We rent palletizing cells to food packers for their seasonal peaks. The units change site several times a year, run round the clock and are knocked about. We need a floor-standing four-axis palletizing robot arm with its stand and a carton gripper.

1. Lift 180 kg at the tool flange, gripper included, out to 3,150 mm from the turning axis. The load stays level.
2. Grip one or two filled cartons, each 480 × 360 × 230 mm and 20 kg, and release them separately. None may fall if the air fails.
3. Serve stations anywhere in a full circle. Build from a 150 mm pallet on the floor to 2.4 m, with the gripper's centre 1.5 to 2.4 m from the axis.
4. Turn the main axes at 110 degrees a second or more, and the tool at 250, through at least 270 degrees either way.
5. Return to a place within 2 mm.
6. Stand on at most 1.3 m square of concrete. The arm without stand and gripper stays under 2,000 kg for site forklifts, and the whole under 2,800 kg.
7. Run on 400 V three-phase, 3.2 kW on average, and 6 bar air.
8. Connect to our controller cabinet, which holds the drives: one size 24B heavy-duty power plug, two four-pole M12 leads and an 8 mm hose.
9. Tool flange to ISO 9409-1-160-11-M12, for our other grippers.
10. Meet ISO 10218-1. The turning axis needs a mechanical limit, and staff must be able to free any one axis by hand with the drives off.
11. Work at 5 to 40 °C in carton dust and splashes. Crash damage should be repairable on site.
12. We take 400 a year at a middle price.
13. The maker is an iron foundry with a machine shop and an assembly hall. It can't grind gear teeth, and its machining centre takes nothing near 2 m long.

The designer's answer:

**What the pallet asks of the arm**

The cartons hang 542 mm under the tool face. For the bottom layer the flange comes down to 150 + 542 = 692 mm above the floor. To carry a carton over a finished 2.4 m stack with 100 mm to spare, it rises to 3,042 mm.

I take a 1,280 mm lower arm and a 1,350 mm upper arm. The shoulder is 300 mm out and 800 mm up, and the flange 260 mm ahead of the wrist pivot. With the arms 160 degrees apart they span 2,590 mm, so the reach is 300 + 2,590 + 260 = 3,150 mm.

The lower arm leans from -42 to 85 degrees. At 2.4 m out, a stand under about 880 mm loses the top of the stack, and one over about 1,250 mm loses the bottom layer. I make it 1,200 mm.

**Where the weight goes**

| Choice | Alternative, at the brief's limits | Why it loses |
|---|---|---|
| Both arm drives at the shoulder; a crank and rod move the upper arm | Drive at the elbow | Motor and reducer weigh 84 kg; 1.28 m out they add 1,050 N m to the hardest-worked axis |
| Arm on a round stand | Portal over the pallets | Its legs would stand outside a circle of 2.4 m radius, not on 1.3 m of floor |
| Two rods and a triangular link keep the wrist level | Driven tilt axis | It must hold 260 × 9.81 × 0.26 = 660 N m, so it weighs more than the flange's drive of 17 kg, and is a fifth one |
| Spring balancer | Counterweight | The 3,880 N m that the shoulder lacks, with a tenth allowed on its load, take 790 kg at 0.5 m, which puts the arm over 2,000 kg |
| Swinging waist stop | Fixed stop | The widths of its two lugs come off the full circle |

**What each axis needs and gets**

The arm's own masses are estimates: wrist 80 kg, upper arm 130 kg.

| Axis | Needs | Rated / peak, N m | Top speed |
|---|---|---|---|
| Waist | 260 kg × 3.15² = 2,580 kg m²; at 3 rad/s² 7,740 N m, plus the arms | 4,796 / 12,250 | 130 deg/s at 4,075 rpm |
| Shoulder | an estimated 7,980 N m held at worst, less 2,200 from the balancer | 4,900 / 12,250 | 130 deg/s at 4,180 rpm |
| Crank | 260 × 9.81 × 1.35 = 3,440 N m, plus the upper arm | 4,900 / 12,250 | 130 deg/s at 4,180 rpm |
| Flange | about 12 kg m²; 482 N m gives 40 rad/s² | 482 / 1,500 | 300 deg/s at 4,050 rpm |

Three like 6 kW motors and one of 1.8 kW do this, all good for 4,500 rpm. The shoulder is over its rated torque when the lower arm leans far out with full load, as it does at full reach and over the farthest bottom layer. It may pass there, but not wait there, so the balancer must grow.

The balancer's two nested springs pull with 2.8 to 8.3 kN over 275 mm. At 85 degrees their lever is 268 mm: 8.3 × 0.268 = 2.2 kN m.

**Turning a full circle with cables inside**

The waist has a hollow reducer, so harness and air hose rise through its middle. The motor stands beside it and drives a centre gear, 27 to 136 teeth. As the shop can't grind teeth, both gears are tempered first and hobbed last. Their play lies ahead of the 37.34:1 reducer, so 0.1 mm at the teeth is only 0.05 mm at full reach.

The harness twists 180 degrees each way over 350 mm. I make it of loose fine-stranded cores and thin screened pairs. The hose ends in a swivel on the deck.

The stop is a pawl that hangs from the frame. A lug on the base swings it 18 degrees aside, onto a buffer 2 degrees past either end of the range. After a crash two screws free pawl and pin, which lift out from above.

**Joints that must not work loose**

Twelve M16 screws hold each shoulder reducer's carrier through a friction shim: 0.4 × 103 kN × (9 × 0.098 + 3 × 0.071 m) = 45 kN m. An emergency stop may ask 24.5.

At the elbow two journals butt inside the upper arm's hub. An M20 screw ties them into one axle, so the fork's ears can't spread. Shims set the tapered bearings.

At peak torque and the flattest angle, the drive rod carries 12,250 / (0.5 × sin 20°) = 72 kN. Its I-section of about 2,900 mm² then bears 25 MPa.

**Holding cartons**

Each carton has its own clamp. A 50 mm cylinder pulls with 990 N at 6 bar. Two rubber faces at a friction of 0.4 hold 790 N against the carton's 196 N. Four fingers then swing 42 mm under its edge. Bistable valves and a non-return valve keep both shut if the supply fails. A torn hose would still open a clamp, so each clamp cylinder has a piloted check valve on its closing port, with a vent worked by hand to free a caught hand.

The fingers are on one side only. To open they need 211 mm free beside the carton, so rows must be laid toward that side.

**Pieces at 400 a year**

| Pieces | Material | Process and what it asks |
|---|---|---|
| Base, frame, lower arm, crank, link, wrist housing | ductile iron | Cast with stacked cores; drafted walls, faced bosses |
| Drive rod, gearbox covers | ductile iron | Sand cast; the covers' two fits are ground in one holding |
| Upper arm | aluminium A356 | Light, as nothing balances it. Nearly 2 m long, so a gantry router must bore its axes in one clamping; the foundry delivers it in T6 |
| Stand | S235 | Cut, rolled, welded; four seats milled afterwards |
| Journals, pins, sleeves | 42CrMo4 | Turned; bearing seats ground |
| Levelling rods | S235 tube, cast steel eyes | Sawn and welded |
| Balancer | S235 barrel and ends, C45 piston, spring steel | Barrel honed, ends and piston turned, springs coiled |
| Gripper | aluminium, stainless steel | Extruded beams, drilled bars, laser-cut plates |

Bought are the motors, reducers, bearings, seals, dampers, cylinders, rotary actuators, valves, linear guides, sockets, clamps and the battery pack for the brakes.

**Cables that can be changed**

The cabinet's plugs sit on one plate at the base's rear, with the measuring and brake-release boards behind it. The harness is finished on the bench and drawn through waist and arms with its plugs on. The slit seal, two-part clamps and split glands close round it afterwards, and open again to change it.

**Building and mending it**

1. Weld and anchor the stand.
2. Join frame, waist reducer and base, and bolt them to it.
3. Lower the joined lower arm, crank and drive rod between the frame's cheeks, and push the reducers in from outside.
4. Add the upper arm, wrist, link, rods and balancer.
5. Draw in the harness, then fit the gripper.

Two jack screws in the balancer's lid take the load off its eyes, so it comes off without a press. The frame has M24 lifting threads and pads for a forklift set.

**Check against the brief**

The model that follows doesn't yet have the stronger balancer and the longer shoulder dampers asked for from here on; both hold up its release, as does the proof of the waist stop.

| Need | Verdict |
|---|---|
| 1. 180 kg at 3,150 mm, level | Missed in part: reach and level are met, but at 3,150 mm the shoulder needs about 5,800 N m, over its rated 4,900 and under its peak: it can't wait there, and round-the-clock duty is to be tested. Allowing a tenth over the estimated 7,980 N m, the balancer must pull at least (8,780 − 4,900) / 0.268 = 14,500 N at full lean, not 8,300; its springs, barrel and pins are to be worked out anew |
| 2. Two cartons, released separately | Met; about 125 kg with the gripper. Closed fingers hang 13 mm under a carton, so while one is set down the other's open too, and friction alone holds it |
| 2. No drop without air | To be tested, with the supply shut off and with a clamp's hose pulled: the bistable valves and the clamp cylinders' check valves must hold |
| 3. Full circle; 150 mm to 2.4 m | Met in reach: 360 degrees; the lower arm leans at most 83 of its 85 degrees. Missed in duty: there a full load takes the shoulder over its rated torque until the stronger balancer is in |
| 4. Speeds, tool turn | Met: 130 and 300 deg/s against 110 and 250, 300 degrees either way against 270; acceleration to be tested |
| 5. Within 2 mm | To be tested |
| 6. Floor, mass | Met: 1,160 mm square of 1,300, though the socket hood overhangs to 728 mm from the axis, above 1.2 m. Arm 1,650 of 2,000 kg and whole 2,365 of 2,800 kg with two cartons, by estimate and without the stronger balancer, to be weighed |
| 7. 400 V, 6 bar | Met; 3.2 kW to be measured |
| 8. Cabinet leads | Met in kind: a 24B socket, two four-pole M12 sockets and an 8 mm union. The pin layout is still to be matched with the buyer's cabinet |
| 9. Flange | Met: threads, recess, dowel hole and a rim of 200 mm. A dowel standing out of the flange would ask each gripper for a hole, so the 12 mm dowel is pressed into our adapter plate |
| 10. Limit, hand release | Limit not shown: the waist has a buffered stop, but load and wrist alone bring 0.5 × 2,580 × 2.27² = 6,650 J at 130 deg/s. Pawl, lug and buffers must be worked out for that and the arms before release. Hand release met: an enable button and one button an axis. A pinned person can't wait for a tool, so their cover swings down once a knurled screw is loosened by hand. The buttons need 24 V. For a dead cabinet the robot comes with a 2 Ah battery pack, whose 24B plug takes the place of the cabinet's; a brake draws 0.75 A, so it lasts over two hours. A freed arm sinks, so a sign below the buttons says to prop or sling it first. ISO 10218-1 to be assessed |
| 11. Dust, splashes, heat | To be tested |
| 11. Crash repair | Met for the waist stop; elsewhere to be tested |
| 12. Price | Not costed: castings, machining and bought parts must be priced first |
| 13. Maker's limits | Met for the gears: none we make is ground on its teeth. Open for the 1,980 mm upper arm: the brief names neither a gantry router nor aluminium casting, so the maker must confirm both, or the piece is bought in |

Two more weak spots remain. The shoulder's dampers stop a slow overrun or a sinking arm, not a crash at full speed. Longer ones must stop the full load at 130 deg/s; their stroke is to be worked out and their lugs set back to suit, as the bottom layer leaves only 2 degrees of lean to spare. The balancer's new springs mustn't go solid within that stroke. The frame's thick floor may freeze with a shrinkage void of about 12 cm³, so it needs a feeder or a chill there, and the first castings will be sawn open.

design.py (build123d, millimetres) builds the pieces and their assembly, and ends with product, the parts list, where each made piece names the folder of its shop programs. Its other words: bodies: what moves as one, the first standing still; joins: how the copies of a body hold; joints: a tree, each at 0 in the pose drawn; stops: copies that meet at the end of a range; loops: pins that close a linkage; couples: gears, screws, belts and cables; springs: their two ends; order: each copy with the way it comes from, and how far; show: about six seconds of the product at work; stands: false if it is held, hung or bolted down; mounted: what a wall, door or bench holds; yearly: how many are made in a year; spec: the ratings, loads, sizes and flows of such a product; drives: what moves each axis; tools: tool points with their payload; harnesses: wires and cables with their ends, holds and runs, cut to length. Part 1 of 5:

FILE: design.py
"""Four-axis palletizing robot, 180 kg at 3150 mm, on its pedestal, with a two-zone carton clamp."""
from functools import cache
from math import acos, asin, atan2, cos, degrees, hypot, pi, radians, sin, tan
from typing import NamedTuple

from build123d import *


# ---- Axes and links. Each link has x forward, y to the robot's left and z up, with its axes at zero.
WAIST, SHOULDER, ELBOW, TURN = -70, 10, 16, -20
SHOULDER_X, SHOULDER_Z = 300, 800
LOWER_ARM, UPPER_ARM, CRANK = 1280, 1350, 500
FLANGE_X, FLANGE_Z = 260, -247
LEVEL_ARM, REAR_ANGLE, FRONT_ANGLE = 450, 158, 40
REAR = (LEVEL_ARM * cos(radians(REAR_ANGLE)), LEVEL_ARM * sin(radians(REAR_ANGLE)))
FRONT = (LEVEL_ARM * cos(radians(FRONT_ANGLE)), LEVEL_ARM * sin(radians(FRONT_ANGLE)))

# ---- Shop practice
DRAFT, STOCK, LEAD_IN = 1.5, 3, 1
PITCH = {3: 0.5, 4: 0.7, 5: 0.8, 6: 1, 8: 1.25, 10: 1.5, 12: 1.75, 16: 2, 20: 2.5, 24: 3}
TAP_DRILL = {3: 2.5, 4: 3.3, 5: 4.2, 6: 5, 8: 6.8, 10: 8.5, 12: 10.2, 16: 14, 20: 17.5, 24: 21}
CLEAR = {3: 3.4, 4: 4.5, 5: 5.5, 6: 6.6, 8: 9, 10: 11, 12: 13.5, 16: 17.5, 20: 22, 24: 26}
HEAD = {3: 5.5, 4: 7, 5: 8.5, 6: 10, 8: 13, 10: 16, 12: 18, 16: 24, 20: 30, 24: 36}
KEY = {3: 2.5, 4: 3, 5: 4, 6: 5, 8: 6, 10: 8, 12: 10, 16: 14, 20: 17, 24: 19}
DRILL_POINT, JIG_POINT = 140, 118
PRESS, SLIP = 0.05, 0.04  # on the diameter: of a shaft, or of the seat (P7) for a bearing's outer ring
ALU_PRESS = 0.09  # a seat (R7) in aluminium, which still grips at 80 C
LOCATE = 0.016  # play of the spigots that centre a motor on its reducer: three in a row leave it 0.024 off at most
PLUG_D, PLUG_PITCH, OIL_WAY = 16, 1.5, 10
GAUGE_D = 10  # an axis is at zero when a gauge pin passes through a reamed hole in each of its two links

# ---- Pedestal and base
PEDESTAL_H, SHELL_D, SHELL_T, TOP_D, TOP_T, FLOOR_W, FLOOR_T = 1200, 850, 10, 910, 40, 1160, 20
BASE_PCD, BASE_HALF, BASE_BOLT_Z, NECK_Z = 800, 395, 64, 215
BOX_FRONT, BOX_REAR, BOX_TOP, BOX_FLOOR = -326, -640, 208, 26
PANEL_T, GASKET_T, GASKET_GAP, SPACER_D = 4, 6, 4, 10  # foam on the raw casting, squeezed down to spacers

# ---- Frame and drives
FRAME_Z, DECK_Z, WAIST_MOTOR_Z = 380, 444, 455
CHEEK_IN, CHEEK_OUT, OUTPUT_Y = 205, 322, 170
COVER_D, COVER_H, COVER_PCD, COVER_SEAT, COVER_SPIGOT = 450, 30, 408, 14, 340
MODULE, PINION_TEETH, GEAR_TEETH, BACKLASH = 2.5, 27, 136, 0.05  # 14 m/s at top speed, and 0.05 of play at full reach
WAIST_MOTOR_ANGLE = 120
WAIST_MOTOR_R = MODULE * (PINION_TEETH + GEAR_TEETH) / 2
GEAR_Z, GEAR_W, GEAR_PCD, GEAR_BORE, GEAR_PILOT = 389, 28, 190, 138, 8
GEAR_BEARING = (130, 165, 18)  # carries the centre gear in the plane of its teeth
PINION_Z, PINION_W = 388, 30
STOP_R, FRONT_STOP, REAR_STOP = 218, -40, 167  # the dampers' circle, and where the cheeks' lugs meet them
ARM_GAUGE_R, ARM_GAUGE_ANGLE, WAIST_GAUGE_R = 238, 100, 385
PAWL_X, PAWL_Z, PAWL_T, PAWL_L, PAWL_HUB, PAWL_TIP, PAWL_SWING = 302, 426, 40, 193, 30, 20, 18  # the waist's stop
PAWL_PIN_D, PAWL_PIN_L, PAWL_WASHER, STOP_BUFFER, BUFFER_DROP, BUFFER_SCREW = 30, 90, 2, (40, 62, 36), 81, (0, 15)
DRAIN_R, DRAIN_ANGLE, DRAIN_Z, OIL_LEVEL = 185, 120, 192, 398  # the waist's oil

# ---- Arms, rods and wrist
ARM_HALF, FORK_IN, ARM_WALL = 140, 104, 14
LOWER_ROWS = [(40, -48, 205), (260, -42, 220), (480, -37, 212), (700, -37, 192), (920, -44, 160), (1100, -54, 122), (1280, -66, 66)]  # height, back, belly
BEAM_HALF, HUB_HALF = 75, 100
EAR_HALF, EYE_HALF = 75, 35  # the drive rod's forks and eyes
LOWER_ROD_Y, UPPER_ROD_Y, BALANCER_Y, PIVOT_OUT = -380, -155, 285, 30
ROD_D, ROD_WALL, EYE_D, EYE_W, EYE_NECK = 45, 4, 100, 50, 95
WRIST_HALF, WRIST_IN, WRIST_MOTOR_Z, WRIST_GEAR_Z = 138, 80, -105, -217
FLANGE_D, FLANGE_PCD, FLANGE_RECESS, FLANGE_PIN = 200, 160, 100, 12  # rim, circle, recess and pin hole of ISO 9409-1-160-11-M12
TAPER_50, TAPER_60, SLIM_60, ROLLER_30, ROLLER_60 = (50, 90, 24.75), (60, 100, 30), (60, 95, 23), (30, 62, 25), (60, 110, 34)  # bearings: bore, outside, width
SEAL_W, PIN_SHIMS, JOURNAL_SHIMS, FRICTION_SHIM = 8, 4, 1, 0.2
CLIP_T, CLIP_GROOVE, CLIP_DEEP = 3, 3.15, 1.75  # DIN 472, for bores of 90 and 100

# ---- Balancer
BALANCER_Z, BARREL_D, BARREL_WALL, BARREL_L, LID_T, EYE_FOOT = 270, 200, 12, 650, 20, 48
PULL_ROD_D, PULL_ROD_L, PISTON_T = 70, 836, 24
# Neither spring is longer than 5.2 coil diameters, so neither buckles; the whole stroke of 275 adds 380 MPa of shear.
OUTER_SPRING, INNER_SPRING = (170, 16, 14, 800), (130, 12, 19, 610)  # outside, wire, coils, free length; wound to opposite hands

# ---- Gripper: x along the row of cartons, z = 0 at the tool face
CARTON = (480, 360, 230)
CARTON_Z, ZONE_X = -542, 242
ADAPTER_T, PROFILE_W, PROFILE_H, PROFILE_L, BEAMS_Y = 40, 45, 90, 940, (-75, 150)
BAR_W, BAR_T, BAR_X, BAR_END = 60, 20, 165, 275
PLATE_W, PLATE_T, PLATE_BOTTOM, PAD_T = 470, 10, -490, 3
GUIDE_H, CARRIAGE_T, GUSSET, GUSSET_T, GUSSET_X = 30, 10, 95, 20, 110
CYLINDER_Z, CLAMP_OPEN = -232, 70
CLAW_Z, CLAW_OUT, CLAW_REACH, CLAW_DROP = -457, 30, 92, 85
TRAY_D, TRAY_WALL_D, TRAY_H, TRAY_T = 470, 464, 72, 2
BAR_TOP = -ADAPTER_T - PROFILE_H
BAR_Z = BAR_TOP - BAR_T
CARRIAGE_Z = BAR_Z - GUIDE_H - CARRIAGE_T
PLATE_Y = CARTON[1] / 2 + PAD_T


class Reducer(NamedTuple):
    """A two-stage cycloidal reducer: z = 0 at its output face, +z toward the motor. Radii throughout"""
    hub: float
    length: float
    case: tuple  # radius, from, to
    flange: tuple  # radius, from, to
    case_screws: tuple  # size, circle, angles
    hub_screws: tuple  # size, circle, angles within each third, and an inner circle with one screw in each third
    ring: float
    discs: tuple  # from, thickness
    cranks: tuple  # circle, eccentric, spur gear, gear width
    bore: float


WAIST_GEAR = Reducer(213, 145, (235, 63, 170), (295, 63, 165), (12, 266, range(0, 360, 15)), (16, 145, range(10, 120, 20)), 222, (88, 17), (140, 26, 51.5, 14), 66)
ARM_GEAR = Reducer(120, 108, (140, 25, 105), (163, 65, 90), (12, 152, range(10, 360, 20)), (16, 98, (43, 60, 77), 71), 128, (53, 16), (70, 20, 51.5, 14), 22)
CASE_RING_Z, WAIST_RING_D, TUBE_SEAL = 52, 500, (125, 150, 12)  # O-rings of the arm and waist reducers; the seal round the cable tube: shaft, bore, width
WRIST_GEAR = Reducer(58, 56, (70, 8, 56), (91, 22, 37), (8, 81, range(15, 360, 30)), (10, 40, (30, 60, 90)), 63, (24, 9), (35, 9, 24.5, 8), 12)


class Motor(NamedTuple):
    """A servo motor: z = 0 at its flange, the shaft toward -z."""
    square: float
    length: float
    pilot: float
    pcd: float
    screw: int
    shaft: tuple  # diameter, length, key's width, key's height
    bearing: tuple  # bore, outside, width
    seal: tuple  # outside and width of the shaft seal in its pilot
    stator: tuple  # bore, outside, from, to
    heads: float  # of the winding, at each end of the laminations
    room: float  # the bore for brake, resolver and plugs
    power: tuple  # its plug for phases, earth and brake: kind, width, height
    cables: tuple  # diameters of the power and the signal cable


# The main motor is tooth-wound, with short heads: its rotor, 114 across and 94 long, gives 30 N m with 15.6 kPa in the air gap
MAIN_MOTOR = Motor(176, 232, 130, 200, 12, (32, 50, 10, 3), (40, 80, 18), (52, 5), (116, 166, 22, 136), 10, 152, ("Powerpole 2x3", 24, 16), (13, 10))
# The wrist motor is tooth-wound too
WRIST_MOTOR = Motor(116, 200, 95, 130, 8, (19, 40, 6, 2.5), (25, 52, 15), (37, 5), (66, 104, 19, 107), 8, 96, ("Mini-Fit 2x3", 14, 10), (9, 10))
SIGNAL_PLUG = ("Micro-Fit 2x5", 16, 7)  # for resolver and thermistor


# ======== Modelling aids
class Cut(NamedTuple):
    """A machined feature at each of several places, whose z points out of the metal."""
    kind: str  # face, bore, chamfer, groove, undercut, spot, drill, ream, tap
    at: list
    d: float
    depth: float = 0
    inner: float = 0  # the hole that is there before
    through: bool = False
    fine: float = 0  # a thread's pitch, if it isn't coarse
    jig: bool = False  # a blind hole from the drill press
    line: float = 0  # the length over two opposite bores that are line-bored in one pass


def polar(r, angle, x=0, y=0):
    return x + r * cos(radians(angle)), y + r * sin(radians(angle))


def circle_of(pcd, count, first=0):
    return [polar(pcd / 2, first + 360 * k / count) for k in range(count)]


def grid(xs, ys):
    return [(x, y) for x in xs for y in ys]


def spots(face, points):
    return [face * Pos(*p) for p in points]


def lifted(places, height):
    return [p * Pos(0, 0, height) for p in places]


def looking(x, y, z, way):
    """A place whose z points the given way."""
    return Plane((x, y, z), x_dir=(0, 1, 0) if way[0] else (1, 0, 0), z_dir=way).location


def sideways(x, y, z, side=None):
    return looking(x, y, z, (0, side or (1 if y > 0 else -1), 0))


def side_plane(y):
    return Plane.XZ.offset(-y)


UP, DOWN, AHEAD, BEHIND = (0, 0, 1), (0, 0, -1), (1, 0, 0), (-1, 0, 0)
SIDES = (1, -1)
FLIP = Rot(180, 0, 0)
STANDING = (Align.CENTER, Align.CENTER, Align.MIN)


def belt(*wheels):
    """The outline of a belt led anticlockwise round circles (x, y, r); those with r < 0 press it inward."""
    normals = [degrees(atan2(b[1] - a[1], b[0] - a[0]) - acos((a[2] - b[2]) / hypot(b[0] - a[0], b[1] - a[1]))) for a, b in zip(wheels, wheels[1:] + wheels[:1])]
    edges = []
    for k, (x, y, r) in enumerate(wheels):
        first, last, (nx, ny, nr) = normals[k - 1], normals[k], wheels[(k + 1) % len(wheels)]
        sweep = (last - first) % 360 if r > 0 else -((first - last) % 360)
        edges += [Edge.make_three_point_arc(*(polar(r, a, x, y) for a in (first, first + sweep / 2, last))), Edge.make_line(polar(r, last, x, y), polar(nr, last, nx, ny))]
    return Sketch([Face(Wire(edges))])


def rounded(*corners):
    """An anticlockwise polygon whose corners (x, y, r) are rounded."""
    wheels = []
    for before, (x, y, r), after in zip(corners[-1:] + corners, corners, corners[1:] + corners[:1]):
        a, b = (Vector(p[0] - x, p[1] - y).normalized() for p in (before, after))
        centre = Vector(x, y) + (a + b) * (r / abs(a.cross(b).Z))
        wheels.append((centre.X, centre.Y, r if b.cross(a).Z > 0 else -r))
    return belt(*wheels)


def oblong(x0, x1, y0, y1, r):
    return rounded((x0, y0, r), (x1, y0, r), (x1, y1, r), (x0, y1, r))


def disc(r, x=0, y=0):
    with BuildSketch() as outline:
        with Locations((x, y)):
            Circle(r)
    return outline.sketch


def slab(outline, plane, height, edge=0, draft=DRAFT):
    """A drafted body on a plane (under it, if height < 0), with its far edge rounded."""
    face = (plane * outline).face()
    with BuildPart() as body:
        extrude(face if height > 0 else -face, abs(height), taper=draft)
        if edge:
            fillet(body.faces().sort_by(Axis(plane.origin, plane.z_dir * height))[-1].edges(), edge)
    return body.part


def across(outline, y0, y1, edge=0, draft=DRAFT):
    return slab(outline, side_plane(y0), y0 - y1, edge, draft)


def upright(outline, z0, z1, edge=0, draft=DRAFT):
    return slab(outline, Plane.XY.offset(z0), z1 - z0, edge, draft)


def both_ways(outline, half, edge=0, y=0):
    """A body that is drafted to both sides of its parting at y."""
    return across(outline, y, y + half, edge).fuse(across(outline, y, y - half, edge))


def spun(*points):
    """The body that the section (r, z) sweeps about z."""
    with BuildPart() as body:
        with BuildSketch(Plane.XZ):
            with BuildLine():
                Polyline(*points, close=True)
            make_face()
        revolve(axis=Axis.Z)
    return body.part


def ring(inner, outer, z0, z1):
    return spun((inner, z0), (outer, z0), (outer, z1), (inner, z1))


def block(x0, x1, y0, y1, z0, z1):
    return Solid.make_box(x1 - x0, y1 - y0, z1 - z0, Plane((x0, y0, z0)))


def point_length(d, angle=DRILL_POINT):
    return d / 2 / tan(radians(angle / 2))


def ream_drill(d):
    return round(d - (0.2 if d <= 13 else 0.5), 1)


def tap_pitch(cut):
    return cut.fine or PITCH[cut.d]


def tap_drill(cut):
    return cut.d - cut.fine if cut.fine else TAP_DRILL[cut.d]


def tap_depths(cut):
    """How deep the tap and its drill go."""
    pitch = tap_pitch(cut)
    return (cut.depth + 2 * pitch, cut.depth + 1) if cut.through else (cut.depth, cut.depth + 3 * pitch)


def removed_by(cut):
    """The metal that a feature takes away."""
    r, low, over = cut.d / 2, -cut.depth, 2 * STOCK
    if cut.kind == "face":
        return ring(0, r, 0, cut.depth or over)
    if cut.kind == "groove":
        return ring(cut.inner / 2, r, low, 1)
    if cut.kind == "undercut":
        return ring(0, r, low, 0)
    if cut.kind == "chamfer":
        return spun((0, -2 * LEAD_IN), (r - LEAD_IN, -2 * LEAD_IN), (r + LEAD_IN, 0), (0, 0))
    if cut.kind == "spot":
        return ring(0, r, low - cut.through, over)
    if cut.kind == "bore":
        return spun((0, low - cut.through), (r, low - cut.through), (r, -LEAD_IN), (r + LEAD_IN, 0), (0, 0))
    if cut.kind == "tap":
        core, (tapped, drilled) = tap_drill(cut), tap_depths(cut)
        if cut.through:
            return ring(0, r, -tapped, 1)
        return spun((0, -drilled - point_length(core)), (core / 2, -drilled), (core / 2, low), (r, low), (r, 1), (0, 1))
    if cut.jig:
        core = ream_drill(cut.d) if cut.kind == "ream" else cut.d
        return spun(*dict.fromkeys([(0, low - point_length(core, JIG_POINT)), (core / 2, low), (r, low), (r, 1), (0, 1)]))
    if cut.kind == "ream" and not cut.through:
        core = ream_drill(cut.d)
        return spun((0, low - 1 - point_length(core)), (core / 2, low - 1), (core / 2, low), (r, low), (r, 1), (0, 1))
    return spun((0, low - cut.through - point_length(cut.d)), (r, low - cut.through), (r, 1), (0, 1))


def machine(cuts):
    """Takes the features out of the part that is being built."""
    tools = [place * tool for cut in cuts for tool in [removed_by(cut).solid()] for place in cut.at]
    if tools:
        add(tools, mode=Mode.SUBTRACT)


def pattern(shape, places, mode=Mode.ADD):
    with Locations(*places):
        add(shape, mode=mode)


def screw_holes(at, size, thickness, sink=0):
    """Clearance holes, counterbored by sink."""
    holes = [Cut("drill", lifted(at, -sink), CLEAR[size], thickness - sink, through=True)]
    return [Cut("spot", at, round(HEAD[size] + 2), sink)] + holes if sink else holes


def radial(r, angle, z):
    return Rot(0, 0, angle) * looking(r, 0, z, AHEAD)


def plug_holes(at, wall):
    return Cut("tap", at, PLUG_D, wall, through=True, fine=PLUG_PITCH)


def oil_port(place, reach):
    """A plug's thread, and a drilling from it to the oil."""
    return [Cut("tap", [place], PLUG_D, 14, fine=PLUG_PITCH), Cut("drill", [place], OIL_WAY, reach, jig=True)]


class Turned(NamedTuple):
    """A lathe piece: steps (diameter, up to z) outside and inside from z = start, a thread (d, pitch, from, to) and later cuts."""
    start: float
    outside: list
    inside: list = []
    thread: tuple = ()
    cuts: list = []
    lead_in: float = LEAD_IN
    noses: dict = {}  # by a step's number, the cone (diameter, or 0 for that of the step before; length) at its start that leads a seal, bearing or seat on


def contour(piece, inside=False):
    """The points (r, z) along the outside or the bore, with a lead-in on each corner but those of a relief."""
    steps, way = (piece.inside or [(0, piece.outside[-1][1])], -1) if inside else (piece.outside, 1)
    sizes = [-way * 1000] + [d for d, _ in steps] + [-way * 1000]
    relief = [0 < k <= len(steps) and not inside and sizes[k - 1] > d < sizes[k + 1] for k, d in enumerate(sizes)]
    points, z, c = [], piece.start, piece.lead_in
    for k, (d, end) in enumerate(steps, 1):
        broken = [d > 0 and way * (d - sizes[n]) > 2 * c and not relief[n] for n in (k - 1, k + 1)]
        tip, length = piece.noses[k - 1] if k - 1 in piece.noses and not inside else (d - 2 * way * c, c)
        points += [((tip or sizes[k - 1]) / 2, z), (d / 2, z + length)] if broken[0] else [(d / 2, z)]
        points += [(d / 2, end - c), (d / 2 - way * c, end)] if broken[1] else [(d / 2, end)]
        z = end
    return list(dict.fromkeys(points))


def turned(piece):
    with BuildPart() as part:
        add(spun(*contour(piece), *contour(piece, inside=True)[::-1]))
        machine(piece.cuts)
    return part.part


def casting(body, cores, cuts):
    with BuildPart() as part:
        add(body)
        for core in cores:
            add(core, mode=Mode.SUBTRACT)
        machine(cuts)
    return part.part


def plate(outline, thickness, holes=()):
    """A flat piece on z = 0, with holes (diameter, points)."""
    with BuildPart() as part:
        with BuildSketch():
            add(outline)
            for d, points in holes:
                with Locations(*points):
                    Circle(d / 2, mode=Mode.SUBTRACT)
        extrude(amount=thickness)
    return part.part


class Angle(NamedTuple):
    """A sheet with one square bend along y: the foot lies on z = 0 toward -x, the leg stands behind x = 0."""
    t: float
    foot: tuple  # length, y from, y to
    leg: tuple
    foot_holes: list  # diameter, distance from the corner, y
    leg_holes: list


def bent(sheet):
    t, (foot, y0, y1), (leg, v0, v1) = sheet[:3]
    with BuildPart() as part:
        with BuildSketch(side_plane(y1)) as section:
            Polygon((-foot, 0), (0, 0), (0, leg), (-t, leg), (-t, t), (-foot, t), align=None)
            fillet(section.vertices().sort_by_distance((-t, t))[0], t)
            fillet(section.vertices().sort_by_distance((0, 0))[0], 2 * t)
        extrude(amount=y1 - y0)
        add(block(-t, 0, v0, v1, 5 * t, leg))
        machine([Cut("drill", [Pos(-s, y, t)], d, t, through=True) for d, s, y in sheet.foot_holes])
        machine([Cut("drill", [looking(-t, y, s, BEHIND)], d, t, through=True) for d, s, y in sheet.leg_holes])
    return part.part


def gear_outline(teeth):
    """Involute teeth of 20 degrees, one of them on +x."""
    pitch = MODULE * teeth / 2
    base, root, tip = pitch * cos(radians(20)), pitch - 1.25 * MODULE, pitch + MODULE
    involute = lambda r: tan(acos(min(base / r, 1))) - acos(min(base / r, 1))
    half = lambda r: degrees((pi * MODULE / 2 - BACKLASH) / 2 / pitch + involute(pitch) - involute(r))
    with BuildLine() as tooth:
        for side in SIDES:
            for radii in [(root, pitch, tip)] if root > base else [(root, (base + pitch) / 2, pitch), (pitch, (pitch + tip) / 2, tip)]:
                ThreePointArc(*(polar(r, side * half(r)) for r in radii))
        ThreePointArc(polar(tip, -half(tip)), polar(tip, 0), polar(tip, half(tip)))
        Line(polar(root, half(root)), polar(root, 360 / teeth - half(root)))
    with BuildSketch() as outline:
        add(Face(Wire([edge.rotate(Axis.Z, 360 * k / teeth) for k in range(teeth) for edge in tooth.edges()])))
    return outline.sketch


# ======== Pedestal
CORNERS = range(45, 360, 90)
BASE_BOLTS = [polar(BASE_PCD / 2, corner + side * 7.5) for corner in CORNERS for side in SIDES]
ANCHORS = circle_of(1000, 12, 15)  # close to the shell, for 35 kN m in an emergency stop
GUIDE_PIN_SEAT = 28
GUIDE_ANGLES = (135, 225)  # a round pin and a diamond pin
GUIDE_PINS = [polar(BASE_PCD / 2, a) for a in GUIDE_ANGLES]
FEET, SEAT_DEPTH = [polar(BASE_PCD / 2, corner) for corner in CORNERS], 3
SEAT_Z = TOP_T - SEAT_DEPTH  # four seats for the robot's feet, milled in one plane after welding
TOP_CUTS = [Cut("face", spots(Pos(0, 0, SEAT_Z), FEET), 280, SEAT_DEPTH + 1), Cut("tap", spots(Pos(0, 0, SEAT_Z), BASE_BOLTS), 24, SEAT_Z, through=True), Cut("ream", spots(Pos(0, 0, SEAT_Z), GUIDE_PINS), 20, GUIDE_PIN_SEAT, jig=True)]
SHELL_H, FLOOR_HOLE = PEDESTAL_H - SEAT_Z - FLOOR_T, 700


def make_floor_plate():
    return plate(oblong(-FLOOR_W / 2, FLOOR_W / 2, -FLOOR_W / 2, FLOOR_W / 2, 20), FLOOR_T, [(CLEAR[24], ANCHORS), (FLOOR_HOLE, [(0, 0)])])


def make_pedestal_shell():
    return plate(disc(SHELL_D / 2), SHELL_H, [(SHELL_D - 2 * SHELL_T, [(0, 0)])])


def make_pedestal_top():
    with BuildPart() as top:
        extrude(disc(TOP_D / 2), TOP_T)
        machine(TOP_CUTS)
    return top.part


# ======== Base
def case_screws(unit):
    return [polar(unit.case_screws[1], a) for a in unit.case_screws[2]]


def hub_screws(unit):
    _, r, angles, *inner = unit.hub_screws
    return [polar(r, third + a) for third in (0, 120, 240) for a in angles] + [p for r in inner for p in circle_of(2 * r, 3, 60)]


# The pilot centres an arm reducer's carrier, and one diamond pin clocks it. Its twelve screws, at 103 kN each, carry the torque:
# through a friction shim (0.4) they hold 45 kN m, against an emergency stop's 24.5.
CARRIER_PIN, CARRIER_PIN_HOLE = Pos(ARM_GEAR.hub_screws[1], 0) * Rot(0, 0, 90), 24


class Clamp(NamedTuple):
    """A cable clamp on z = 0, its bore along x. Its two screws draw the halves onto a rubber insert."""
    bore: float  # the bundle's size
    height: float  # of the bore
    screws: float  # to each side
    top: float


TRUNK_CLAMP, BRANCH_CLAMP, TOOL_CLAMP, ARM_CLAMP = Clamp(30, 34, 27, 53), Clamp(17, 34, 20, 48), Clamp(13, 16, 15, 28), Clamp(17, 50, 20, 64)
SPIRAL_CLAMP = TOOL_CLAMP._replace(bore=15.5)


def clamp_screws(places, clamp):
    return [p * Pos(0, side * clamp.screws) for p in places for side in SIDES]


LID = Pos(-483, 0, BOX_TOP)
LID_SCREWS = grid((-124, 124), (-335, -112, 112, 335))
PANEL = looking(BOX_REAR, 0, 97, BEHIND) * Rot(0, 0, 180)  # its x is the robot's right, its y is up
PANEL_SCREWS = grid((-338, -112, 112, 338), (-63, 63))
BASE_CLAMP = Pos(-392, 0, BOX_FLOOR)
EARTH_AT = Pos(-500, 110, BOX_FLOOR)
NECK_SEAT = 38
WAIST_DRAIN, DRAIN_AT = radial(226, DRAIN_ANGLE, DRAIN_Z), Pos(*polar(DRAIN_R, DRAIN_ANGLE))
WAY_HALF, WAY_TOP, WAY_SEAL_T, WAY_SQUEEZE = 80, 132, 20, 7
WAY_HOLES = [(d, (y, BOX_FLOOR + TRUNK_CLAMP.height)) for d, y in ((TRUNK_CLAMP.bore, 0), (8, -52))]  # for the harness and the air hose
BASE_CUTS = [
    Cut("face", [looking(*p, 0, DOWN) for p in FEET], 270),
    Cut("ream", [looking(*p, 0, DOWN) for p in GUIDE_PINS], 20.03, 30),
    Cut("spot", [looking(*p, NECK_Z - NECK_SEAT - 2, DOWN) for p in hub_screws(WAIST_GEAR)], 32, 2),
    Cut("face", [Pos(0, 0, NECK_Z + 4)], 460, inner=150),
    Cut("bore", [Pos(0, 0, NECK_Z + 4)], 2 * WAIST_GEAR.hub + 0.3, 4, 150),
    Cut("drill", spots(Pos(0, 0, NECK_Z), hub_screws(WAIST_GEAR)), CLEAR[16], NECK_SEAT, through=True),
    Cut("spot", spots(Pos(0, 0, 100), BASE_BOLTS), 48, 100 - BASE_BOLT_Z),
    Cut("spot", spots(Pos(0, 0, BASE_BOLT_Z), BASE_BOLTS), CLEAR[24], BASE_BOLT_Z, through=True),
    Cut("tap", spots(LID, LID_SCREWS), 6, 13),
    Cut("drill", lifted([DRAIN_AT], NECK_Z), OIL_WAY, NECK_Z - DRAIN_Z + 6),
]
BASE_JIG = [
    Cut("tap", spots(PANEL, PANEL_SCREWS), 6, 13),
    Cut("tap", clamp_screws([BASE_CLAMP], TRUNK_CLAMP) + [EARTH_AT], 6, 18, through=True),
    *oil_port(WAIST_DRAIN, 48),
    Cut("ream", [Pos(WAIST_GAUGE_R, 0, 102)], GAUGE_D, 16, jig=True),
    Cut("drill", [sideways(-322, side * (BASE_HALF + 2), 170) for side in SIDES], 12, 10, jig=True),
]


@cache
def base_body():
    w, sole = BASE_HALF, 8
    outline = rounded((-400, -w, 20), (262, -w, 120), (385, -255, 120), (424, 0, 900), (385, 255, 120), (262, w, 120), (-400, w, 20))
    with BuildPart() as base:
        add(upright(outline, sole, 84, 12))
        with BuildPart() as feet:
            for corner in CORNERS:
                add(upright(Rot(0, 0, corner) * oblong(345, 520, -120, 120, 30), sole + 1, -STOCK))
            add(upright(outline, sole, -STOCK), mode=Mode.INTERSECT)
        with BuildSketch(Plane.XZ) as neck:
            Polygon((0, 70), (380, 70), (380, 80), (243, 118), (240, 146), (203, 178), (203, 196), (222, 202), (222, NECK_Z + 4 + STOCK), (0, NECK_Z + 4 + STOCK), align=None)
            fillet(neck.vertices().filter_by(lambda v: 100 < v.Y < 200), 10)
        revolve(axis=Axis.Z)
        for a, b in zip(BASE_BOLTS[::2], BASE_BOLTS[1::2]):
            add(upright(belt((*a, 42), (*b, 42)), 76, 100, 7, draft=6))
        add(upright(oblong(-340, -190, -100, 100, 12), 70, 152, 20))  # hood over the cable way
        add(upright(oblong(235, 335, -45, 45, 10), 80, 124, 5))  # pads for the sync mark and an extra stop
        add(upright(oblong(320, 400, -40, 40, 10), 76, 102, 5))
        for x, y, top in ((240, -65, 130), (-76, -259, 120), (-76, 259, 120)):  # small bosses
            add(upright(disc(13, x, y), 100, top, 3, draft=8))
        add(box_body(sole))
        add(slab(rounded((-74, 140, 4), (74, 140, 4), (14, 272, 8), (-14, 272, 8)), Plane.YZ.offset(-342), 44, 3, draft=0))  # lug that the waist's stop pawl meets
        add(WAIST_DRAIN * ring(0, 16, -36, 0))
        for side in SIDES:  # ears at the box's front corners
            add(across(belt((-340, 80, 20), (-305, 80, 20), (-322, 170, 26)), side * (BASE_HALF - 15), side * (BASE_HALF + 2), 3, draft=0))
    return base.part


def box_body(sole):
    """The connection box at the rear, with a hood over its sockets."""
    with BuildPart() as box:
        extrude(Plane.XZ * rounded((-646, sole, 6), (BOX_FRONT, sole, 6), (BOX_FRONT, BOX_TOP, 16), (-732, BOX_TOP, 8)), BASE_HALF + 4, both=True)
        fillet(box.faces().filter_by(Axis.Y).edges(), 5)
        add(slab(oblong(-372, 372, -40, 184, 8), Plane.YZ.offset(BOX_REAR), -120, draft=0), mode=Mode.SUBTRACT)
        pattern(ring(0, 28, 100, BOX_TOP), spots(Pos(), sorted(BASE_BOLTS)[:2]), Mode.SUBTRACT)  # room for the rear bolts
    return box.part


@cache
def base_cores():
    """The hollow under the neck and the corners, the cable way and the room in the box"""
    with BuildPart() as hollow:
        with BuildSketch(Plane.XZ) as section:
            Polygon((0, -30), (338, -30), (335, 58), (215, 92), (172, 140), (170, NECK_Z - NECK_SEAT - 2), (80, NECK_Z - NECK_SEAT - 2), (78, 250), (0, 250), align=None)
            fillet(section.vertices().filter_by(lambda v: 0 < v.Y < 200), 8)
        revolve(axis=Axis.Z)
    way = slab(oblong(-WAY_HALF, WAY_HALF, BOX_FLOOR, WAY_TOP, 14), Plane.YZ.offset(-380), 250, draft=0)
    room = slab(oblong(BOX_REAR + 20, BOX_FRONT - 20, BOX_FLOOR, BOX_TOP - 20, 4), side_plane(190), 380, draft=0)
    wings = slab(oblong(BOX_REAR + 20, -365, BOX_FLOOR, BOX_TOP - 20, 4), side_plane(378), 756, draft=0)
    mouth = upright(oblong(-593, -373, -320, 320, 15), BOX_TOP - 30, BOX_TOP + 30, draft=0)
    window = slab(oblong(-325, 325, -52, 52, 10), Plane(PANEL).offset(-30), 40, draft=0)
    with BuildPart() as corners:
        add(upright(rounded((BOX_FRONT, -373, 15), (252, -373, 100), (364, -246, 100), (401, 0, 880), (364, 246, 100), (252, 373, 100), (BOX_FRONT, 373, 15)), -25, 48, 8))
        for x, y in BASE_BOLTS:
            add(upright(belt((x, y, 29), (1.25 * x, 1.25 * y, 8)), 60, -40), mode=Mode.SUBTRACT)
        for x, y in GUIDE_PINS:
            add(upright(disc(18, x, y), 60, -40), mode=Mode.SUBTRACT)
    wells = [upright(disc(21, *bolt), 125, BASE_BOLT_Z + STOCK) for bolt in BASE_BOLTS]
    return [hollow.part, corners.part, *wells, way, room, wings, mouth, window]


def make_base():
    return casting(base_body(), base_cores(), BASE_CUTS + BASE_JIG)


def make_cable_way_seal():
    """Is cut oversize and slit from below, so that it is pushed in over harness and hose, and shuts the connection box round them"""
    slits = [oblong(y - 0.5, y + 0.5, 0, z, 0.2) for _, (y, z) in WAY_HOLES]
    return plate(oblong(-WAY_HALF - WAY_SQUEEZE, WAY_HALF + WAY_SQUEEZE, BOX_FLOOR - WAY_SQUEEZE, WAY_TOP + WAY_SQUEEZE, 14 + WAY_SQUEEZE) - slits, WAY_SEAL_T, [(d, [at]) for d, at in WAY_HOLES])


def make_base_cover():
    return plate(oblong(-137, 137, -350, 350, 10), PANEL_T, [(CLEAR[6], LID_SCREWS)])


def make_cover_gasket():
    return plate(oblong(-137, 137, -350, 350, 10) - oblong(-110, 110, -320, 320, 15), GASKET_T, [(SPACER_D, LID_SCREWS)])


# Sockets and boards on the connector plate
SIGNAL_AT, TOOL_AT, AIR_AT, PLATE_EARTH_AT = (-110, 10), (105, 22), (105, -22), (-110, -34)
SMB_AT, SMB_SIZE, BRAKE_AT, BRAKE_SIZE = (-230, 0), (160, 90), (225, 0), (140, 90)
SMB_HOLES, BRAKE_HOLES = grid((-74, 0, 74), (-39, 39)), grid((-64, 0, 64), (-39, 39))
BUTTON_Y, BUTTON_GASKET_T, BUTTON_GASKET_GAP = 22, 2, 1.7
BUTTONS = grid((-54, -27, 0, 27, 54), (BUTTON_Y,))  # enable, and axes 1 to 4
BUTTON_COVER_SCREWS = grid((-76, 86), (BUTTON_Y,))  # the knurled one, and the one on which the cover swings
BOARD_T, STANDOFF_L, CELL_AT = 1.6, 12, (39, -22)
POWER_SCREWS, POWER_WINDOW, POWER_MODULE, POWER_DEPTH = grid((-65, 65), (-16, 16)), (112, 36), 14.7, 18  # heavy-duty housing, size 24B


def shifted(points, by):
    return [(x + by[0], y + by[1]) for x, y in points]


PANEL_CUTS = [Cut("tap", spots(Pos(0, 0, PANEL_T), POWER_SCREWS + shifted(BUTTON_COVER_SCREWS, BRAKE_AT)), 4, PANEL_T, through=True), Cut("tap", [Pos(*PLATE_EARTH_AT, PANEL_T)], 6, PANEL_T, through=True)]


def power_window(grow=0):
    x, y = (size / 2 + grow for size in POWER_WINDOW)
    return oblong(-x, x, -y, y, 2)


def make_connector_plate():
    holes = [(CLEAR[6], PANEL_SCREWS), (20.4, [SIGNAL_AT, TOOL_AT, AIR_AT]), (20, shifted(BUTTONS, BRAKE_AT)), (4.2, shifted(SMB_HOLES, SMB_AT) + shifted(BRAKE_HOLES, BRAKE_AT))]
    with BuildPart() as panel:
        add(plate(oblong(-352, 352, -75, 75, 8) - power_window(), PANEL_T, holes))
        machine(PANEL_CUTS)
    return panel.part


def make_plate_gasket():
    return plate(oblong(-352, 352, -75, 75, 8) - oblong(-325, 325, -52, 52, 10), GASKET_T, [(SPACER_D, PANEL_SCREWS)])


def button_outline():
    return oblong(-85, 95, BUTTON_Y - 21, BUTTON_Y + 21, 5)


def make_button_cover():
    """Guards the brake release buttons. Once the knurled screw is loosened, its slot lets the cover swing down, clear of them all."""
    x, y = BUTTON_COVER_SCREWS[0]
    return plate(button_outline() - oblong(x - 3, x + 4.5, y - 3, y + 40, 2), PANEL_T, [(CLEAR[4], BUTTON_COVER_SCREWS[1:])])


def make_button_gasket():
    return plate(button_outline(), BUTTON_GASKET_T, [(CLEAR[4], BUTTON_COVER_SCREWS), (20, BUTTONS)])


def board(size, holes, *others):
    return plate(oblong(-size[0] / 2, size[0] / 2, -size[1] / 2, size[1] / 2, 2), BOARD_T, [(3.2, holes), *others])


def make_measurement_board():
    return board(SMB_SIZE, SMB_HOLES, (2.6, shifted([(-23.2, 6), (23.2, -6)], CELL_AT)))


def make_brake_release_board():
    return board(BRAKE_SIZE, BRAKE_HOLES)


# ======== Frame
def motor_screws(motor):
    return circle_of(motor.pcd, 4, 45)


AXIS_2 = Pos(SHOULDER_X, 0, SHOULDER_Z)
WAIST_MOTOR_XY = polar(WAIST_MOTOR_R, WAIST_MOTOR_ANGLE)
WAIST_MOTOR = Pos(*WAIST_MOTOR_XY, WAIST_MOTOR_Z)
CHEEKS = [AXIS_2 * sideways(0, side * CHEEK_OUT, 0) for side in SIDES]
CASE_SEAT = CHEEK_OUT - OUTPUT_Y - ARM_GEAR.flange[1]
COVER_SCREWS = circle_of(COVER_PCD, 16, 11.25)
FRAME_PIVOT = AXIS_2 * sideways(REAR[0], LOWER_ROD_Y + PIVOT_OUT, REAR[1])
BALANCER_PIVOT = AXIS_2 * sideways(0, BALANCER_Y - PIVOT_OUT, BALANCER_Z)
TUBE_SEAT, TUBE_SCREWS = 132, circle_of(160, 6, 30)
DECK_CLAMP, BRANCH_AT, DECK_UNION = Pos(130, 0, DECK_Z), Pos(250, 0, DECK_Z), Pos(125, -70, DECK_Z)
UNION_BLOCK, UNION_ENDS = Clamp(8, 34, 15, 44), (18, -28)
UNDER_FRAME = looking(0, 0, FRAME_Z, DOWN)
PAD_Y, PIN_D, PIN_L, PIN_GROOVE, GEAR_ROOM_Z, OIL_ROOM_Z = 394, 40, 40, 34, 421, 408
LIFTING_HOLES = [sideways(x, side * PAD_Y, 415) for x in (-100, 80) for side in SIDES]
DECK_PLUG, LEVEL_PLUG = Pos(*polar(205, 172.5), DECK_Z), radial(318, 157.5, OIL_LEVEL)
ARM_GAUGE = polar(ARM_GAUGE_R, ARM_GAUGE_ANGLE)
PAWL = looking(PAWL_X, 0, PAWL_Z, AHEAD)  # its x is the robot's left, its y is up
PAWL_PIN_AT = PAWL * Pos(0, 0, (PAWL_T - PAWL_PIN_L) / 2)
PAWL_PIN_SCREWS = [sideways(0, PAWL_PIN_D / 2, z) for z in (10, PAWL_PIN_L - 10)]
BUFFER_TILT = PAWL_SWING - degrees(asin((PAWL_HUB - PAWL_TIP) / PAWL_L))  # the swung pawl's flank lies flat on a buffer
CHEEK_BOSS = polar(268, 48)


def beside_pawl(side, out, drop):
    """A point in the pawl's plane: out from a buffer's seat, and down along it from the pin."""
    x, y = polar(drop, BUFFER_TILT - 90, *polar(PAWL_HUB + STOP_BUFFER[2] + out, BUFFER_TILT))
    return side * x, y


BUFFER_SEATS = [PAWL * Plane((*beside_pawl(side, 0, BUFFER_DROP), PAWL_T / 2), x_dir=(0, 0, -side), z_dir=polar(-side, side * BUFFER_TILT)).location for side in SIDES]


def pin_seats(places, face):
    return [Cut("face", places, face), Cut("bore", places, PIN_D, PIN_L + 2)]


class Keeper(NamedTuple):
    """A set screw across a boss, whose dog point locks a pin."""
    seat: Location
    angle: float
    boss: float  # radius
    tip: float = PIN_GROOVE / 2
    depth: float = PIN_L / 2


def keeper_holes(keepers):
    return [Cut("tap", [k.seat * radial(k.boss, k.angle, -k.depth)], 8, round(k.boss - k.tip), through=True) for k in keepers]


def gauge_hole(y, depth, link=Pos(), through=False):
    return Cut("ream", [link * sideways(ARM_GAUGE[0], y, ARM_GAUGE[1])], GAUGE_D, depth, through=through, jig=not through)


FRAME_CUTS = [
    Cut("face", [UNDER_FRAME], 604, inner=450),
    Cut("bore", [UNDER_FRAME], 2 * WAIST_GEAR.case[0], 6, 450),
    Cut("bore", [looking(0, 0, GEAR_ROOM_Z, DOWN)], TUBE_SEAT, WAIST_MOTOR_Z + STOCK - GEAR_ROOM_Z, 116, True),  # in one set-up with the reducer's seat
    Cut("tap", [looking(*p, FRAME_Z, DOWN) for p in case_screws(WAIST_GEAR)], 12, 24),
    Cut("face", [WAIST_MOTOR], 250, inner=76),
    Cut("bore", [WAIST_MOTOR], MAIN_MOTOR.pilot, 10, 76),
    Cut("tap", spots(WAIST_MOTOR, motor_screws(MAIN_MOTOR)), 12, 22),
    Cut("face", [Pos(0, 0, WAIST_MOTOR_Z)], 210, inner=116),
    Cut("chamfer", [Pos(0, 0, WAIST_MOTOR_Z)], TUBE_SEAT, through=True),
    Cut("tap", spots(Pos(0, 0, WAIST_MOTOR_Z), TUBE_SCREWS), 6, 14),
    Cut("tap", clamp_screws([DECK_CLAMP], TRUNK_CLAMP) + clamp_screws([BRANCH_AT], BRANCH_CLAMP) + clamp_screws([DECK_UNION], UNION_BLOCK), 6, 16),
    Cut("spot", [DECK_PLUG], 28, 1),
    plug_holes(lifted([DECK_PLUG], -1), DECK_Z - OIL_ROOM_Z - 1),
    Cut("face", CHEEKS, 460, inner=326),
    Cut("bore", CHEEKS, COVER_SPIGOT, 8, 326),
    Cut("face", lifted(CHEEKS, -CASE_SEAT), 329, inner=270),
    Cut("bore", lifted(CHEEKS, -CASE_SEAT), 2 * ARM_GEAR.case[0], CHEEK_OUT - CASE_SEAT - CHEEK_IN, 270, True),
    Cut("tap", [p for face in lifted(CHEEKS, -CASE_SEAT) for p in spots(face, case_screws(ARM_GEAR))], 12, 18),  # blind, as they lie in the oil
    Cut("tap", [p for face in CHEEKS for p in spots(face, COVER_SCREWS)], 12, 25),
    *pin_seats([FRAME_PIVOT], 92),
    *pin_seats([BALANCER_PIVOT], 78),
    Cut("face", LIFTING_HOLES, 56),
    Cut("tap", LIFTING_HOLES, 24, 40),
]
FRAME_KEEPERS = [Keeper(FRAME_PIVOT, 180, 41), Keeper(BALANCER_PIVOT, -90, 46)]
FRAME_JIG = [
    *keeper_holes(FRAME_KEEPERS),
    *oil_port(LEVEL_PLUG, 92),
    gauge_hole(248, 44, AXIS_2, True),
    gauge_hole(4 - CHEEK_OUT, CHEEK_OUT - 4 - CHEEK_IN, AXIS_2, True),
    Cut("ream", [looking(WAIST_GAUGE_R, 0, 387, DOWN)], GAUGE_D, 45, through=True),
    Cut("tap", [PAWL_PIN_AT * p for p in lifted(PAWL_PIN_SCREWS, -PAWL_PIN_D)], 6, 15),
    Cut("tap", [seat * Pos(*BUFFER_SCREW) for seat in BUFFER_SEATS], 8, 18),
    Cut("tap", [AXIS_2 * sideways(x, -CHEEK_OUT - 2, z) for x, z in ((-262, -181), CHEEK_BOSS)], 8, 12),
    Cut("tap", spots(Pos(0, 0, 444), grid((-152, 130), (22 - PAD_Y, PAD_Y - 22))), 10, 16),
]


def stop_lug(angle, way, y0, y1, length=50, inner=188, outer=250):
    """A lug beside the shoulder axis, its face on the ray at angle and its body to the given way round."""
    v0, v1 = sorted((0, way * length))
    return across(Rot(0, 0, angle) * oblong(inner, outer, v0, v1, 8), y0, y1, 5, draft=0)


def cheek(side):
    """One cheek about the shoulder axis: the right one carries the levelling rod, the left one the balancer."""
    foot = [(-280, -386, 30), (125, -376, 40)]
    if side < 0:
        outline = belt(*foot, (2, 0, 268), (*REAR, 64), (-510, -110, -200))
    else:
        outline = belt((-252, -386, 30), foot[1], (25, -22, 245), (0, 0, 226), (-182, -140, 100))
    half = (CHEEK_OUT - 4 - CHEEK_IN) / 2
    with BuildPart() as part:
        add(both_ways(outline, half, 16, side * (CHEEK_IN + half)))
        add(across(disc(COVER_D / 2 - 2), side * (CHEEK_OUT - 22), side * (CHEEK_OUT + STOCK)))
        add(stop_lug(FRONT_STOP, -1, side * (CHEEK_IN + 12), side * 172))
        add(stop_lug(REAR_STOP, 1, side * (CHEEK_IN + 20), side * 174, 40, outer=244))
        if side < 0:
            add(across(disc(43, *REAR), 12 - CHEEK_OUT, LOWER_ROD_Y + PIVOT_OUT - STOCK, draft=6))
            add(across(oblong(-286, -238, -205, -157, 8), 12 - CHEEK_OUT, -CHEEK_OUT - 2, 3))  # pad and boss for the calibration tool
            add(across(disc(21, *CHEEK_BOSS), -270, -CHEEK_OUT - 2, 4))
            add(upright(disc(12, -20, -228), 255, 296, 5))
        else:
            add(both_ways(belt((0, BALANCER_Z, 45), (-80, 190, 12), (80, 190, 12)), 22, 6, 226))
            add(across(disc(37, 0, BALANCER_Z), 240, BALANCER_Y - PIVOT_OUT + STOCK))
            add(upright(oblong(-28, 28, 208, 244, 4), BALANCER_Z + 20, BALANCER_Z + 46))  # flat on which it stands while its underside is milled
    return part.part


def cheek_blend(side):
    """The heel of a cheek flares into the deck and the fork-lift pad."""
    heel, (y0, y1) = 18 if side > 0 else -10, sorted((side * CHEEK_IN, side * (CHEEK_OUT - 4)))
    with BuildPart() as blend:
        loft([Plane.XY.offset(DECK_Z + rise) * oblong(heel - flare, 135 + flare, y0 - flare, y1 + flare, 16 + flare) for rise, flare in ((-2, 19), (12, 4), (30, -3))])
    return blend.part


@cache
def frame_body():
    with BuildPart() as frame:
        add(upright(belt((0, 0, 318), (*WAIST_MOTOR_XY, 146)), FRAME_Z + 2, DECK_Z, 18))
        add(upright(disc(298), FRAME_Z + 10, FRAME_Z - STOCK))
        add(upright(belt((0, 0, 102), (*WAIST_MOTOR_XY, 122)), DECK_Z - 10, WAIST_MOTOR_Z - 1))
        add(upright(disc(100), DECK_Z, WAIST_MOTOR_Z + STOCK))
        add(upright(disc(121, *WAIST_MOTOR_XY), DECK_Z, WAIST_MOTOR_Z + STOCK))
        add(across(rounded((60, 387, 8), (455, 387, 14), (462, 420, 12), (300, 440, 60), (60, 440, 8)), -230, 230, draft=0))  # floor between the cheeks
        for side in SIDES:
            add(AXIS_2 * cheek(side))
            add(cheek_blend(side))
            add(across(oblong(-177, 155, 383, 447, 12), side * 240, side * (PAD_Y - 1), 6))  # pad for the fork-lift set
            add(upright(oblong(-36, 36, *sorted((side * 356, side * 386)), 8), 395, 290, 6))  # tab that meets an optional waist stop
            wedge = [(*beside_pawl(side, 0, 30), 2), (*beside_pawl(side, 0, 120), 4), (*beside_pawl(side, 36, 120), 20), (side * 170, -30, 2)]
            add(PAWL * upright(rounded(*wedge[::side]), -1, PAWL_T + 9, draft=0))  # backs a stop buffer
        add(upright(oblong(260, 378, -58, 58, 12), 420, DECK_Z, 4))  # pad round the pawl's slot
        pattern(upright(disc(24), -5, STOCK), LIFTING_HOLES)
    return frame.part


@cache
def frame_cores():
    cores = [upright(disc(182), 350, GEAR_ROOM_Z, 3), upright(disc(231), FRAME_Z - STOCK, OIL_ROOM_Z, 8), upright(disc(60), 400, 490), upright(disc(42, *WAIST_MOTOR_XY), FRAME_Z - STOCK, 490, draft=0.5)]  # gear room
    slot = [(*beside_pawl(1, 0, 100), 2), (*beside_pawl(1, 0, 45), 3), (46, -30, 3), (44, 40, 2)]
    cores += [PAWL * upright(rounded(*slot, *((-x, y, r) for x, y, r in slot[::-1])), -3, PAWL_T + 3, draft=0),  # the pawl's slot, and the open cradle for its pin
              PAWL_PIN_AT * upright(belt((0, 0.5, PAWL_PIN_D / 2 + 0.5), (0, 30, PAWL_PIN_D / 2 + 1.5)), -2, PAWL_PIN_L + 2, draft=0)]
    for side in SIDES:
        middle = side * (CHEEK_IN + CHEEK_OUT - 4) / 2
        if side < 0:
            room = belt((-262, -340, 30), (125, -340, 30), (2, 0, 250), (*REAR, 46), (-510, -110, -218))
        else:
            room = belt((-236, -340, 30), (125, -340, 30), (55, -22, 198), (-182, -140, 84))
        hollow = both_ways(room, 42, 8, middle).cut(across(disc(218), side * 200, side * 330, draft=0), across(disc(32, *REAR), -296, -330, draft=0))
        seat = sideways(0, 0, 0, side) * spun((0, 190), (136, 190), (136, CHEEK_OUT - CASE_SEAT + STOCK), (180, CHEEK_OUT - CASE_SEAT + STOCK), (180, 294), (166, 308), (167, 350), (0, 350))
        cable_hole = across(belt((-50, -265, 30), (0, -265, 30)), side * 190, side * 340, draft=0)
        sling_hole = slab(oblong(-32, 32, -30, 30, 16), Plane((0, middle, 0), x_dir=(0, 1, 0), z_dir=(cos(radians(18)), 0, sin(radians(18)))).offset(221), 70, draft=0)
        cores += [AXIS_2 * core for core in (hollow, seat, cable_hole, sling_hole)]
    return cores


def make_frame():
    return casting(frame_body(), frame_cores(), FRAME_CUTS + FRAME_JIG)


# The base's lug swings the pawl aside until it lies on a buffer, 2 degrees past either end of the waist's range. The load presses both ends of the pin
# into their cradle; two screws in wide holes only keep it there. After a crash they are undone, and pin and pawl are lifted out from above.
PAWL_PIN = Turned(0, [(PAWL_PIN_D, PAWL_PIN_L)], cuts=[Cut("spot", PAWL_PIN_SCREWS, 12, 7), Cut("drill", lifted(PAWL_PIN_SCREWS, -7), 7, PAWL_PIN_D - 7, through=True)])
PAWL_CUTS = [Cut("spot", [Pos(0, 0, PAWL_T)], PAWL_PIN_D + 0.5, PAWL_T, through=True)]


def make_stop_pawl():
    """Stays elastic under the drive's peak torque, and bends over the buffer's edge to take up a run-on at full speed"""
    with BuildPart() as pawl:
        extrude(belt((0, 0, PAWL_HUB), (0, -PAWL_L, PAWL_TIP)), PAWL_T)
        machine(PAWL_CUTS)
    return pawl.part


def make_pawl_pin():
    return turned(PAWL_PIN)

# The steel tube holds the oil back, with a hardened and ground track for its seal, and the centre gear's bearing slides on it. The plastic ring on top spares the cables.
TUBE_NOSE, GEAR_BEARING_Z = 12, GEAR_Z + GEAR_W - GEAR_BEARING[2]
CABLE_TUBE = Turned(NECK_Z - TUBE_NOSE - WAIST_MOTOR_Z, [(TUBE_SEAL[0], GEAR_Z - WAIST_MOTOR_Z), (GEAR_BEARING[0] - 0.03, GEAR_ROOM_Z - WAIST_MOTOR_Z), (TUBE_SEAT + 1.6 * PRESS, 0), (140, 3)], [(114, 3)],
                    noses={0: (118.5, TUBE_NOSE), 1: (0, 9), 2: (0, 4)})
GUIDE_T = 8
CABLE_GUIDE = Turned(0, [(180, GUIDE_T)], [(141, 3.2), (110, GUIDE_T)], cuts=screw_holes(spots(Pos(0, 0, GUIDE_T), TUBE_SCREWS), 6, GUIDE_T), lead_in=2)
GEAR_BLANK = Turned(0, [(MODULE * (GEAR_TEETH + 2), GEAR_W)], [(GEAR_BORE, GEAR_PILOT), (GEAR_BEARING[1] - 9, GEAR_BEARING_Z - GEAR_Z), (GEAR_BEARING[1] - 0.03, GEAR_W)], cuts=screw_holes(spots(Pos(0, 0, GEAR_W), circle_of(GEAR_PCD, 8)), 8, GEAR_W, 9))
PINION_L = WAIST_MOTOR_Z - 8 - PINION_Z
PINION_SEAT = WAIST_MOTOR_Z - MAIN_MOTOR.shaft[1] - 1 - PINION_Z
PINION_BLANK = Turned(0, [(MODULE * (PINION_TEETH + 2), PINION_W), (56, PINION_L)], [(42, PINION_SEAT), (MAIN_MOTOR.shaft[0], PINION_L)])
PINION_KEYWAY = MAIN_MOTOR.shaft[0] / 2 + 3.3  # DIN 6885, 10 x 8


def make_cable_tube():
    return turned(CABLE_TUBE)


def make_cable_guide():
    return turned(CABLE_GUIDE)


def make_centre_gear():
    with BuildPart() as gear:
        add(turned(GEAR_BLANK))
        extrude(gear_outline(GEAR_TEETH), GEAR_W, mode=Mode.INTERSECT)
    return gear.part


def make_waist_pinion():
    with BuildPart() as pinion:
        add(turned(PINION_BLANK))
        extrude(disc(MODULE * PINION_TEETH) - gear_outline(PINION_TEETH), PINION_W, mode=Mode.SUBTRACT)
        add(block(0, PINION_KEYWAY, -MAIN_MOTOR.shaft[2] / 2, MAIN_MOTOR.shaft[2] / 2, 0, PINION_L), mode=Mode.SUBTRACT)
    return pinion.part


def make_pinion_washer():
    return plate(disc(20), 5, [(CLEAR[10], [(0, 0)])])


COVER_TOP = Pos(0, 0, COVER_H)
COVER_PLUGS = spots(Pos(0, 0, 22), [polar(150, a) for a in (90, 155, 270)])  # fill, level and drain
COVER_CUTS = [
    Cut("face", [FLIP * Pos(0, 0, 6)], 356, inner=300),
    Cut("groove", [FLIP * Pos(0, 0, 6)], COVER_D + 6, 6, COVER_SPIGOT - LOCATE),
    Cut("groove", [FLIP], 371, 3.1, 360),
    Cut("face", [COVER_TOP], 262, inner=120),
    Cut("bore", [COVER_TOP], MAIN_MOTOR.pilot, COVER_H + 4, 120, True),
    Cut("tap", spots(COVER_TOP, motor_screws(MAIN_MOTOR)), 12, 22),
    Cut("spot", spots(Pos(0, 0, COVER_SEAT + 8), COVER_SCREWS), 44, 8),
    Cut("drill", spots(Pos(0, 0, COVER_SEAT), COVER_SCREWS), CLEAR[12], COVER_SEAT, through=True),
    Cut("spot", lifted(COVER_PLUGS, 2), 32, 2),
    plug_holes(COVER_PLUGS, 28),
]


@cache
def gearbox_cover_body():
    with BuildPart() as cover:
        with BuildSketch(Plane.XZ) as section:
            Polygon((61, -4), (159, -4), (161, -6 - STOCK), (173, -6 - STOCK), (174, -STOCK), (COVER_D / 2 - 0.2, -STOCK), (COVER_D / 2, 0), (COVER_D / 2 - 1, 20), (128, 25), (125, COVER_H + STOCK), (62, COVER_H + STOCK), align=None)
            fillet(section.vertices().filter_by(lambda v: 10 < v.Y < COVER_H), 4)
        revolve(axis=Axis.Z)
    return cover.part


def make_gearbox_cover():
    return casting(gearbox_cover_body(), [], COVER_CUTS)


def octagon(motor):
    a, b = motor.square / 2, motor.square * 0.3
    return rounded(*((x, y, 6) for x, y in ((a, -b), (a, b), (b, a), (-b, a), (-a, b), (-a, -b), (-b, -a), (b, -a))))


def lid_screws(motor):
    return circle_of(motor.square - 7, 4, 25)


MOTOR_LID_T = 6


def make_motor_cover():
    return plate(octagon(MAIN_MOTOR), MOTOR_LID_T, [(CLEAR[4], lid_screws(MAIN_MOTOR))])


def make_wrist_motor_cover():
    return plate(octagon(WRIST_MOTOR), MOTOR_LID_T, [(CLEAR[4], lid_screws(WRIST_MOTOR))])


# ======== Lower arm
def damper_seat(angle, way, y):
    """On a lug's face, looking away from its body."""
    x, z = polar(STOP_R, angle)
    u, w = polar(1, angle - way * 90)
    return looking(x, y, z, (u, 0, w))


ARM_LUGS = [(59, 1), (111, -1)]  # angle of the face, side of the body
CRANK_LUGS = [(94, 1), (133, -1)]
DAMPER_Y, LUG_Y = 185, 200
ARM_DAMPERS = [damper_seat(*lug, DAMPER_Y) for lug in ARM_LUGS]
CRANK_DAMPERS = [damper_seat(*lug, -DAMPER_Y) for lug in CRANK_LUGS]
# When the arms are under 20 or over 160 degrees apart, the crank meets a damper on the arm's back, or the upper arm's tail one on a bridge in the fork.
BACK_DAMPERS = [Pos(x, 0, z) * Rot(0, tilt - 90, 0) for x, z, tilt in ((-38, 260, -8), (-17, 1000, 18))]
FOOT = sideways(0, OUTPUT_Y + 5, 0)
HEEL_Y, HEEL_SEAT = -108, ROLLER_60[2] + 2
HEEL = sideways(0, HEEL_Y, 0)
EAR_Y, EAR_ROOT = ARM_HALF + 1, (820, 915)  # over the root's heights the side walls thicken into the solid ears
EARS = [sideways(0, side * EAR_Y, LOWER_ARM) for side in SIDES]
JOURNAL_D, JOURNAL_SCREWS = 75, circle_of(104, 6)
LOWER_CLAMPS = [sideways(x, ARM_HALF - ARM_WALL, z, -1) * Rot(0, 0, 90) for x, z in ((85, 380), (68, 800))]


def output_seat(face):
    """Recess, threads and pin hole for a shoulder reducer's carrier."""
    depth = 5 + FRICTION_SHIM
    floor = face * Pos(0, 0, -depth)
    return [Cut("face", [face], 300, inner=60), Cut("bore", [face], 2 * ARM_GEAR.hub, depth, 60), Cut("tap", spots(floor, hub_screws(ARM_GEAR)), 16, 32), Cut("ream", [floor * CARRIER_PIN], 20, CARRIER_PIN_HOLE)]


LOWER_CUTS = [
    *output_seat(FOOT),
    Cut("face", [HEEL], 150, inner=90),
    Cut("bore", [HEEL], ROLLER_60[1] + SLIP, HEEL_SEAT + 1, 92),  # G7 and 1 too deep: the bearing floats, as the reducers locate arm and crank
    gauge_hole(LUG_Y, 16),
    Cut("face", EARS, 156, inner=60),
    Cut("bore", EARS, JOURNAL_D, EAR_Y - FORK_IN, 62, True, line=2 * EAR_Y),
    Cut("tap", [p for ear in EARS for p in spots(ear, JOURNAL_SCREWS)], 10, 24),
    *screw_holes([p * FLIP * Pos(0, 0, ARM_WALL) for p in clamp_screws(LOWER_CLAMPS, ARM_CLAMP)], 6, ARM_WALL, 6),
]
BACK_DAMPER_SCREWS, DAMPER_PAD_T = grid((0,), (-20, 20)), 28
LOWER_JIG = [Cut("tap", ARM_DAMPERS, 8, 18), Cut("tap", [p for seat in BACK_DAMPERS for p in spots(seat, BACK_DAMPER_SCREWS)], 8, DAMPER_PAD_T, through=True)]


def lower_arm_loft(wall=0):
    """The arm's trunk, or the room inside it: flat sides, with a bevelled back and belly."""
    sections = []
    for z, back, belly in LOWER_ROWS:
        x0, x1, y, flat, r = back + wall, belly - wall, ARM_HALF - wall, 72 - wall / 4, 22 - wall
        rise = 0.14 * (belly - back) - wall / 4
        half = [(x1 - 2, flat, 2 * r), (x1 - 2 - rise, y, r), (x0 + 2 + rise, y, r), (x0 + 2, flat, 2 * r)]
        sections.append(Plane.XY.offset(z) * rounded((x1, 0, 40), *half, (x0, 0, 40), *((x, -v, r) for x, v, r in half[::-1])))
    with BuildPart() as trunk:
        loft(sections)
    return trunk.part


def damper_pad(seat, half):
    return seat * across(oblong(-32, 32, -DAMPER_PAD_T, 0, 5), -half, half, draft=0)
